Our tyre shops and roadside crews pull the push-on caps off truck and trailer wheel nuts with screwdrivers and water-pump pliers, and spoil many of them. We want hand pliers made for pulling these caps and pushing them back on.

1. The caps are hexagonal, 28 to 60 mm across flats, and stand at least 20 mm proud. Most are 30 to 40 mm.
2. The wheel surrounds the nuts, so a cap can only be reached from the front. It comes off and goes on in line with the stud.
3. Caps are chromed steel or plastic. The tool must not scratch them.
4. A squeeze of 100 N at the middle of the grips must hold any cap against a straight pull of 100 N, also when it is oily.
5. A hard squeeze of 200 N must not bend the tool for good, even with the cap held at the very tips of the jaws.
6. Caps of 30 to 40 mm must be workable with one hand. Two hands are acceptable for the largest.
7. The fitter goes from one size to the next without adjusting anything, and the cap must come free when he relaxes his hand.
8. Shut, the tool must fit a locker tray of 300 x 110 x 60 mm. It may weigh 350 g at most.
9. It lives among oil, water and road dirt. The handles must stay comfortable and secure in a wet hand.
10. We expect to sell 5,000 a year. This is a plain trade tool in the lower to middle price range, so cost matters.
11. The maker is a small metal-pressing and plastics-moulding shop. It has no dip-coating line, and the volume pays only for simple press tools.

The designer's answer:

**Pulling in line with the stud**

The direction of the pull settles the layout. Ordinary pliers grip across their own plane. Here that would lay the handles flat against the wheel, and the fitter would have to pull sideways on them. I want the cap's axis to run along the tool, so that he reaches in, squeezes and pulls straight back. The jaws are therefore two half-hexagon channels that face each other at the front end.

Two flat levers cross at one pivot, so squeezing the handles closes the jaws. A flat plate is stiff edgewise, which suits the handle, but a jaw needs a broad face towards the cap. I could fix a separate jaw plate to each lever. That puts a joint where the bending is severe, and a weld there would soften hardened steel. Instead each lever is one blank whose neck is twisted a quarter turn, so that the plate's broad side becomes the jaw's floor. Half a plate thickness of sideways shift in the twist brings both jaws onto the plane between the levers.

A slip joint would keep the handles closer together on large caps, but it is an adjustment, which the brief rules out. One fixed pivot has to cover the whole range. There is no spring or latch either: the hand opens the tool, and relaxing it ends the squeeze.

**One jaw for 28 to 60 mm**

Jaws on a pivot are parallel at one opening only. I put that at 39.8 mm between the covered floors, at the top of the common sizes. The floor is 27 mm wide on the plate's middle, which leaves 23.4 mm between the covered inner faces. That is the side of a hexagon of about 40 mm, so common caps sit on the floor. Wings at 60 degrees to the floor's plane give inside angles of 120 degrees and centre caps of that size and larger. Smaller ones keep a few millimetres of sideways play.

The wings' height is set by the smallest cap. With 13 mm of depth inside the covers, the wings meet when the floors are still 25.7 mm apart at the lip, so a 28 mm cap is squeezed first. Jaws 2 mm deeper would meet at nearly 30 mm and leave that cap loose.

A 60 mm cap needs each lever turned about 25 degrees beyond parallel. The wings then hold the cap by its rim. After 3 degrees more between the levers, each neck runs onto the other lever's elbow.

**Squeeze, length and mass**

The covered jaws are 30 mm long and end 71.5 mm ahead of the pivot; the crank and the twist need the space behind them. The grips' middle is about 125 mm behind the pivot. A small cap bears near the lip, about 69 mm out, so 100 N gives 100 x 125 / 69 = 180 N at each jaw. To resist a 100 N pull there, two jaws need a friction coefficient of 100 / (2 x 180) = 0.28. The largest caps need more, because the jaws lean outwards on them. Oily bare steel would not give that, and it would also scratch. The jaws need a soft skin.

Handles 30 mm longer would still fit the tray and squeeze harder, but would add about 30 g and leave almost nothing of the mass limit.

For the hard squeeze I centre the hand 150 mm from the pivot, a little further back than a whole hand fits. The jaw's tip then carries 200 x 150 / 69 = 435 N. The handle is bent edgewise and sees at most 200 x 150 / 145 mm³ = 207 MPa. The neck is the weak place, because it turns its thin way to the load. Where it has turned 55 degrees it is 14 x 3.2 mm and 37 mm behind the load. The moment of 16 N·m splits into 550 MPa the thin way and 90 MPa the broad way, 640 MPa together. I estimate a local peak near 760 MPa, still to be tested.

Soft steel would bend, so the levers are C45 hardened to 46 HRC, with a yield near 1,300 MPa. Plate of 2.5 mm would raise the nominal stress to about 1,010 MPa, and the peak in proportion to about 1,200. At 4 mm the two levers alone would weigh about 360 g. I take 3.2 mm. The neck stays 13 to 14.5 mm wide and flares into the jaw, so that no crease forms at the root.

**Two levers from one set of tools**

The rear lever is the front one turned over, so both come from the same press tools, 10,000 a year. Only the pivot hole differs. Forging dies would not pay at this volume. The blank is cut from annealed strip, crank included, since a plate this wide won't bend edgewise. The wings are bent to an inside radius of 5 mm, just over one and a half thicknesses.

The neck twists within 19.5 mm. Its edges, 7 mm from the centre, become about 15% longer than its middle, and more where the twist is quickest, so it is twisted at red heat. A sizing die then trues the form. Drilling follows, then hardening, tumbling and blackening.

**Skins that stay on**

A loose sleeve could slide off just when the fitter pulls, and a jaw sleeve would have to stretch over wings much wider than the neck. Without a dip line, the shop moulds the skins over the primed steel. They are 1.5 mm thick on the broad faces. The grips are an oil-resistant TPE of 80 Shore A. On the jaws the rim of a large cap would soon cut through that, so the covers are an ether-based TPU of about the same hardness, which is harder to cut and stands oil and water. Each has a primer to suit.

The handle's end turns outwards and keys the grip. Two 4 mm holes in the jaw's floor join the cover's inner and outer faces. The cover runs back over most of the twist, where it thins to 1 mm. Pins hold the steel central during the fill and draw back before the skin sets. Where the jaw mould shuts on the twisted neck, whose shape scatters in hardening, it closes with yielding PTFE blocks.

**The pivot**

A screw and locknut would add pieces and could work loose. A plain rivet would leave the play to the setter's touch. I use a stepped rivet of C10C. The front lever turns on a 5.85 mm shoulder in a 6 mm hole. The rear lever is clamped between the shoulder and a spun tail of 4.5 mm. The shoulder is 3.4 mm long against a 3.2 mm plate, so it sets 0.2 mm of end play. Under the hard squeeze the pivot carries 200 + 435 = 635 N with the cap at the jaws' tips. A cap held at their back edge, 41.5 mm out, loads it with about 920 N, which is 58 MPa of shear in the tail. With about 175 MPa of bending that makes some 200 MPa, against a yield near 300 for cold-worked C10C. The rivet is headed from wire and nickel plated. Nothing is bought finished; the shop buys strip, wire, TPE and TPU.

**Order of assembly**

Both levers are formed, hardened and primed, then get their grips and covers. They are crossed with the hollows facing. The rivet goes in from the front and its tail is spun over. The pivot is oiled, and the jaws are tried on the smallest and largest gauge.

**Check against the brief**

1. Caps of 28 to 60 mm: met in reach, with only about 1 mm to spare at the top. Above about 41 mm the wings hold the cap by its rim, and a hard squeeze there will cut the skin in time.
2. Reach from the front, in line with the stud: met where the wheel leaves room for the jaws. On a 60 mm cap they spread to about 107 mm over their outsides. The buyer must say what room there is. Pushing on is not shown: nothing backs a small cap, which can slip back onto bare steel, so a covered stop is needed.
3. No scratching: met in pulling while the skin is whole; it covers every jaw face. Above about 41 mm it is missed, since the rim in time cuts through to the steel. TPU puts this off, but nothing shows yet for how long. Before release a grade must be found that passes repeated hard squeezes on a chromed 60 mm cap and, since TPU may hold oily caps less well than TPE, the pull in point 4. The model names TPU, but no such grade.
4. Holding against 100 N: to be tested with oily caps. The large ones matter most, because the leaning jaws push them towards the lip. On a 60 mm cap the lean alone uses up about 0.2 of friction. If oily TPU falls short, the covers need grooves.
5. Hard squeeze: met by calculation, 640 MPa nominal against about 1,300. The peak in the twist is to be tested.
6. One hand: the grips measure about 74 mm over their outsides on a 30 mm cap and 92 mm on a 40 mm cap. That is wide for a small hand, so it is to be tested. If it fails, the handles must sit closer. On a 60 mm cap they measure about 190 mm and need two hands.
7. No adjusting: met, with one fixed pivot. Free release: no latch holds the cap, but the wings may cling to a large one if dry friction passes tan 30 = 0.58. Should trials show that, an opening spring must be added.
8. Tray and mass: met, at about 260 x 71 x 49 mm shut and about 320 g.
9. Oil, water and dirt: the skins are closed at the handle ends and suit oil. The pivot and the bare black steel rely on oiling; the buyer must agree to that, or the levers need a rustproof coat. Grip in a wet hand is to be tested. Comfort is not shown: the palm bears on an edge only 6.2 mm thick, so the grip must be made thicker.
10. Volume: 10,000 levers a year share the press tools, but whether that pays is not shown. Price: not costed. Both have to be worked out before release.
11. The maker's limits: met as to dipping and forging. Whether the shop can harden, blacken, head and plate, or must send these out, has to be asked. The twisting fixture and the PTFE blocks, which wear, are the price of the one-piece lever and its moulded cover.

One more weak spot is the end play. With the tolerances of strip and shoulder it runs from 0.05 to 0.35 mm, so some tools will feel loose. A spring washer under the rivet's head would take the play up, but it holds the levers closer together, where each twisted neck meets the other elbow sooner. Its force and the reach it leaves on a 60 mm cap have still to be worked out, and the model doesn't have it.

design.py (build123d, millimetres) builds the pieces and their assembly, and ends with product, the parts list, where each made piece names the folder of its shop programs. Its other words: bodies: what moves as one, the first standing still; joins: how the copies of a body hold; joints: a tree, each at 0 in the pose drawn; holds_by: the pair that keeps a setting, or hand, or load; stops: copies that meet at the end of a range; order: each copy with the way it comes from, and how far; show: about six seconds of the product at work; stands: false if it is held, hung or bolted down; set: formed after fitting; in_place: wound, tied or threaded where it sits; yearly: how many are made in a year; spec: the ratings, loads, sizes and flows of such a product; tolerances: datums, sizes and fits that matter, by piece.

FILE: design.py
"""Wheel nut cap pliers, 250 mm, for caps of 28 to 60 mm."""

from functools import cache
from math import cos, radians, sin, tan

from build123d import *


# Levers. The origin is the pivot, in the middle of the plate; the handle points to +x, the outer face to +z.
T = 3.2  # cold-rolled strip, formed annealed and then hardened to 46 HRC
CRANK_W, CRANK_ANGLE = 18.5, 60
ELBOW_R_OUT, ELBOW_R_IN = 12, 17  # crank to handle
KNEE_OUT, KNEE_R_OUT, KNEE_IN, KNEE_R_IN = 30.5, 6, 15.5, 3  # crank to neck, below the pivot
HANDLE_W, HANDLE_RISE, HANDLE_ANGLE, HANDLE_L = 16.5, 28, 3.8, 182
FLARE_AT, FLARE_R, TIP_OUT, TIP_R = 162, 30, 13, 6  # back of the handle's end, which keys the grip
SWEEP_AT, SWEEP_R, HEEL_IN, HEEL_R = 162, 70, 1, 8.5  # belly of the handle's end

# Neck: rows of (width, twist) at even steps. The twist eases out, and the edges run into the jaw's flare without a crease.
NECK_DROP, NECK_FROM, NECK_TO = 23, -21, -40.5
NECK = [(14, 0), (13, 8), (13, 23), (13.5, 39), (14, 55), (14, 71), (14, 85), (14.5, 90)]
ROOT_ANGLE, ROOT_R, SKIN_ROOT_R = 10, 3, 1.2  # the neck flares into the jaw

# Jaw: half a hexagon, for hexagonal wheel nut caps of 28 to 60 mm across flats.
JAW_TIP, JAW_BACK = -70, -43
FLOOR_W, WING_L, WING_ANGLE = 27, 16.5, 60  # on the middle of the plate
BEND_R, CORNER_R = 5, 3.5  # of the steel core

SKIN, SKIN_R = 1.5, 2.5
GRIP_FROM = 66.5  # along the handle
NECK_SKIN = {2: 1, 3: 1.1, 4: 1.2, 5: 1.3, 6: 1.4}  # by row: it thins toward its mouth
KEY_D, KEY_X = 4, (-64, -53)  # holes in the jaw's floor, through which the cover's two faces join

# Stepped rivet: the front lever turns on the shoulder, the rear lever is clamped against it.
HEAD_D, HEAD_H, HEAD_RIM = 10, 2.4, 0.7
PIVOT_D, PIVOT_PLAY, END_PLAY = 6, 0.15, 0.2
TAIL_D, TAIL_HEAD_D, TAIL_HEAD_H = 4.5, 7.5, 1.8
UNDER_HEAD_R, COUNTERSINK_D = 0.4, 6.8

OPEN = 4.5  # each lever, from where the jaws' floors are parallel
PIVOT_Z = 66.2
SHUT, WIDEST = -20.5, 44.4  # where the wings meet, and where each neck meets the other lever's elbow
CAP_36, CAP_60 = -12, 41.5  # where the jaws meet hexagonal caps of these sizes, 20 deep: the first on its flats, the second on its rim

HANDLE = Location((0, HANDLE_RISE), HANDLE_ANGLE)
JAW = Location((0, -NECK_DROP, -T / 2), (-90, 0, 0))
KEYS = [JAW * Pos(x, 0) for x in KEY_X]
NECK_X = [NECK_FROM + (NECK_TO - NECK_FROM) * row / (len(NECK) - 1) for row in range(len(NECK))]
SHOULDER_D, SHOULDER_L = PIVOT_D - PIVOT_PLAY, T + END_PLAY


def on_crank(side, y, angle=0):
    """Where the crank's upper (1) or lower (-1) edge meets a line through (0, y) at that angle."""
    slope = tan(radians(angle))
    x = (y - side * CRANK_W / 2 / cos(radians(CRANK_ANGLE))) / (tan(radians(CRANK_ANGLE)) - slope)
    return x, y + slope * x


def on_handle(along, across):
    return tuple((HANDLE * Pos(along, across)).position)[:2]


def on_wing(along):
    """Across and up from the middle of the jaw's floor, so far along a wing."""
    return FLOOR_W / 2 + along * cos(radians(WING_ANGLE)), along * sin(radians(WING_ANGLE))


def neck_plane(row):
    """Across the neck at that row, with x along the plate's width. It shifts the jaw onto the plane between the levers."""
    twist = NECK[row][1]
    shift = T / 2 * twist / 90
    return Plane((NECK_X[row], -NECK_DROP, -shift), (0, cos(radians(twist)), sin(radians(twist))), (1, 0, 0))


def plate_corners():
    """The flat part of a lever, from the neck round the handle and back: x, y, radius."""
    half, root = HANDLE_W / 2, NECK[0][0] / 2
    rise = half / cos(radians(HANDLE_ANGLE))
    return [
        (NECK_FROM, -NECK_DROP - root, 0),
        (*on_crank(-1, -KNEE_OUT), KNEE_R_OUT),
        (*on_crank(-1, HANDLE_RISE - rise, HANDLE_ANGLE), ELBOW_R_IN),
        (*on_handle(SWEEP_AT, -half), SWEEP_R),
        (*on_handle(HANDLE_L, -HEEL_IN), HEEL_R),
        (*on_handle(HANDLE_L, TIP_OUT), TIP_R),
        (*on_handle(FLARE_AT, half), FLARE_R),
        (*on_crank(1, HANDLE_RISE + rise, HANDLE_ANGLE), ELBOW_R_OUT),
        (*on_crank(1, -KNEE_IN), KNEE_R_IN),
        (NECK_FROM, -NECK_DROP + root, 0),
    ]


def root_corners(skin=0):
    """One side of the flare from the neck into the jaw's back edge: x, half width, radius."""
    back, half = JAW_BACK + skin, NECK[-1][0] / 2 + skin
    return [(back, half + (NECK_TO - back) * tan(radians(ROOT_ANGLE)), SKIN_ROOT_R if skin else ROOT_R), (NECK_TO, half, 0)]


def outline(corners):
    with BuildSketch() as sketch:
        with BuildLine():
            FilletPolyline([c[:2] for c in corners], radius=[c[2] for c in corners], close=True)
        make_face()
    return sketch.sketch


def jaw(skin=0):
    """The channel with the root of its neck: bare, or grown by a skin with round edges."""
    thick = T + 2 * skin
    wide, high = on_wing(WING_L + skin)
    with BuildPart() as part:
        with BuildSketch(Plane.YZ.offset(JAW_TIP - skin)):
            with BuildLine():
                FilletPolyline((-wide, high), (-FLOOR_W / 2, 0), (FLOOR_W / 2, 0), (wide, high), radius=BEND_R + T / 2)
            trace(line_width=thick)
        extrude(amount=NECK_TO - JAW_TIP + skin)
        with BuildSketch():
            add(outline([(JAW_BACK + skin, 2 * wide, 0), *root_corners(skin), (NECK_TO, 2 * wide, 0)]))
            mirror(about=Plane.XZ)
        extrude(amount=2 * high, both=True, mode=Mode.SUBTRACT)
        fillet([e for e in part.edges() if abs(e.center().Z - high) < 0.01 and abs(e.length - thick) < 0.01], CORNER_R + skin)
        if skin:
            broad = [f for f in part.faces() if f.bounding_box().size.X > JAW_BACK - JAW_TIP]
            rim = [e for f in broad for e in f.edges() if sum(e in g.edges() for g in broad) == 1]
            fillet([e for e in rim if e.center().X < NECK_TO - 0.01], SKIN_R)
    return JAW * part.part


@cache
def formed_lever():
    """Both levers come from the same dies, and differ only in the pivot hole."""
    with BuildPart() as part:
        with BuildSketch():
            add(outline(plate_corners()))
        extrude(amount=T / 2, both=True)
        for row, (width, _) in enumerate(NECK):
            with BuildSketch(neck_plane(row)):
                Rectangle(width, T)
        loft()
        add(jaw())
    return part.part


@cache
def keyed_lever():
    """With the holes that key the jaw cover."""
    with BuildPart() as part:
        add(formed_lever())
        with Locations(*KEYS):
            Hole(KEY_D / 2, T)
    return part.part


def make_front_lever():
    with BuildPart() as part:
        add(keyed_lever())
        with Locations((0, 0, T / 2)):
            CounterSinkHole(PIVOT_D / 2, COUNTERSINK_D / 2, T, counter_sink_angle=90)
    return part.part


def make_rear_lever():
    with BuildPart() as part:
        add(keyed_lever())
        Hole(TAIL_D / 2, T)
    return part.part


def make_grip():
    mouth = HANDLE * Plane.YZ.offset(GRIP_FROM)
    with BuildPart() as part:
        with BuildSketch():
            add(outline(plate_corners()))
            offset(amount=SKIN)
        extrude(amount=T / 2 + SKIN, both=True)
        split(bisect_by=mouth)
        fillet([e for e in part.edges().filter_by(Plane.XY) if mouth.to_local_coords(e.center()).Z > 1], SKIN_R)
        add(formed_lever(), mode=Mode.SUBTRACT)
    return part.part


def make_jaw_cover():
    with BuildPart() as part:
        add(jaw(SKIN))
        root = part.faces().filter_by(Plane.YZ).sort_by(Axis.X)[-1]
        for row, skin in NECK_SKIN.items():
            with BuildSketch(neck_plane(row)):
                RectangleRounded(NECK[row][0] + 2 * skin, T + 2 * skin, SKIN_R * skin / SKIN)
        loft([*part.pending_faces, root])
        add(keyed_lever(), mode=Mode.SUBTRACT)
    return part.part


def dome(d, base, height):
    """Half the section of a rivet head that stands on z = base; a negative height points down."""
    rim = base + HEAD_RIM * height / abs(height)
    with BuildSketch() as sketch:
        with BuildLine():
            Polyline((0, base + height), (0, base), (d / 2, base), (d / 2, rim))
            TangentArc((0, base + height), (d / 2, rim), tangent=(1, 0))
        make_face()
    return sketch.sketch


def make_rivet():
    """As set. The origin is where the shoulder seats on the rear lever; the head lies toward +z."""
    with BuildPart() as part:
        with BuildSketch(Plane.XZ) as section:
            add(dome(HEAD_D, SHOULDER_L, HEAD_H))
            Rectangle(SHOULDER_D / 2, SHOULDER_L, align=Align.MIN)
            Rectangle(TAIL_D / 2, T, align=(Align.MIN, Align.MAX))
            add(dome(TAIL_HEAD_D, -T, -TAIL_HEAD_H))
            fillet(section.vertices().sort_by_distance((SHOULDER_D / 2, SHOULDER_L))[0], UNDER_HEAD_R)
        revolve(axis=Axis.Z)
    return part.part


if __name__ == "__main__":
    grip, cover = make_grip(), make_jaw_cover()
    front = Location((0, -SHOULDER_L / 2, PIVOT_Z), (90, 0, OPEN))
    rear = Location((0, T / 2, PIVOT_Z), (-90, 0, OPEN))
    assembly = Compound(children=[
        rear * make_rear_lever(),  # Rear lever-1
        rear * grip,  # Grip-1
        rear * cover,  # Jaw cover-1
        front * make_front_lever(),  # Front lever-1
        front * grip,  # Grip-2
        front * cover,  # Jaw cover-2
        Location((0, 0, PIVOT_Z), (90, 0, 0)) * make_rivet(),  # Rivet-1
    ])

product = {
    "name": "Wheel nut cap pliers",
    "yearly": 5000,
    "pieces": {
        "Front lever": {"folder": "front_lever", "material": "steel C45", "finish": "blackened steel"},
        "Rear lever": {"folder": "rear_lever", "material": "steel C45", "finish": "blackened steel"},
        "Grip": {"folder": "grip", "material": "TPE", "finish": "#ee2a3c plastic"},
        "Jaw cover": {"folder": "jaw_cover", "material": "TPU", "finish": "#ee2a3c plastic"},
        "Rivet": {"folder": "rivet", "material": "cold-heading steel C10C", "finish": "nickel", "set": True},
    },
    "bodies": {
        "rear": ["Rear lever-1", "Grip-1", "Jaw cover-1", "Rivet-1"],
        "front": ["Front lever-1", "Grip-2", "Jaw cover-2"],
    },
    "joins": [  # the skins bond to the primer; the flared handle keys the grip, and the floor's holes key the cover
        ["Grip-1", "Rear lever-1", "overmould"],
        ["Jaw cover-1", "Rear lever-1", "overmould"],
        ["Grip-2", "Front lever-1", "overmould"],
        ["Jaw cover-2", "Front lever-1", "overmould"],
        ["Rivet-1", "Rear lever-1", "stake"],
    ],
    "joints": [
        {"name": "open", "type": "hinge", "on": "rear", "moves": "front", "at": [0, 0, PIVOT_Z], "axis": [0, -1, 0],
         "range": [SHUT, WIDEST], "holds_by": "hand"},
    ],
    "stops": [
        {"joint": "open", "at": SHUT, "between": ["Jaw cover-1", "Jaw cover-2"]},
        {"joint": "open", "at": WIDEST, "between": ["Front lever-1", "Rear lever-1"]},  # no made stop: the twist runs onto the elbow
    ],
    "order": [  # grips and jaw covers have no way in: they are moulded in place round the steel
        {"put": ["Rear lever-1"]},
        {"put": ["Grip-1"], "in_place": "poured"},
        {"put": ["Jaw cover-1"], "in_place": "poured"},
        {"group": "front", "steps": [
            {"put": ["Front lever-1"]},
            {"put": ["Grip-2"], "in_place": "poured"},
            {"put": ["Jaw cover-2"], "in_place": "poured"},
        ]},
        {"put": ["@front"], "from": [0, -1, 0], "travel": 60},
        {"put": ["Rivet-1"], "from": [0, -1, 0], "travel": 15},
    ],
    "show": [
        {"move": {"open": CAP_60}, "seconds": 1.5},
        {"move": {"open": CAP_36}, "seconds": 1.5},
        {"move": {"open": 0}, "seconds": 1},
        {"move": {"open": SHUT}, "seconds": 1},
        {"move": {"open": 0}, "seconds": 1},
    ],
    "stands": False,
    "tolerances": {  # the two sizes that set the end play: the strip's thickness and the shoulder's length
        "Front lever": {"datums": [[0, PIVOT_D, -T / 2]], "features": [{"at": [0, PIVOT_D, T / 2], "place": 0.08}]},
        "Rivet": {"datums": [[(TAIL_D + SHOULDER_D) / 4, 0, 0]], "features": [{"at": [(HEAD_D + COUNTERSINK_D) / 4, 0, SHOULDER_L], "place": 0.07}]},
    },
    "spec": {"size": [250, None, None], "grams": 320, "loads": [{"joint": "open", "newtons": 200}]},
}
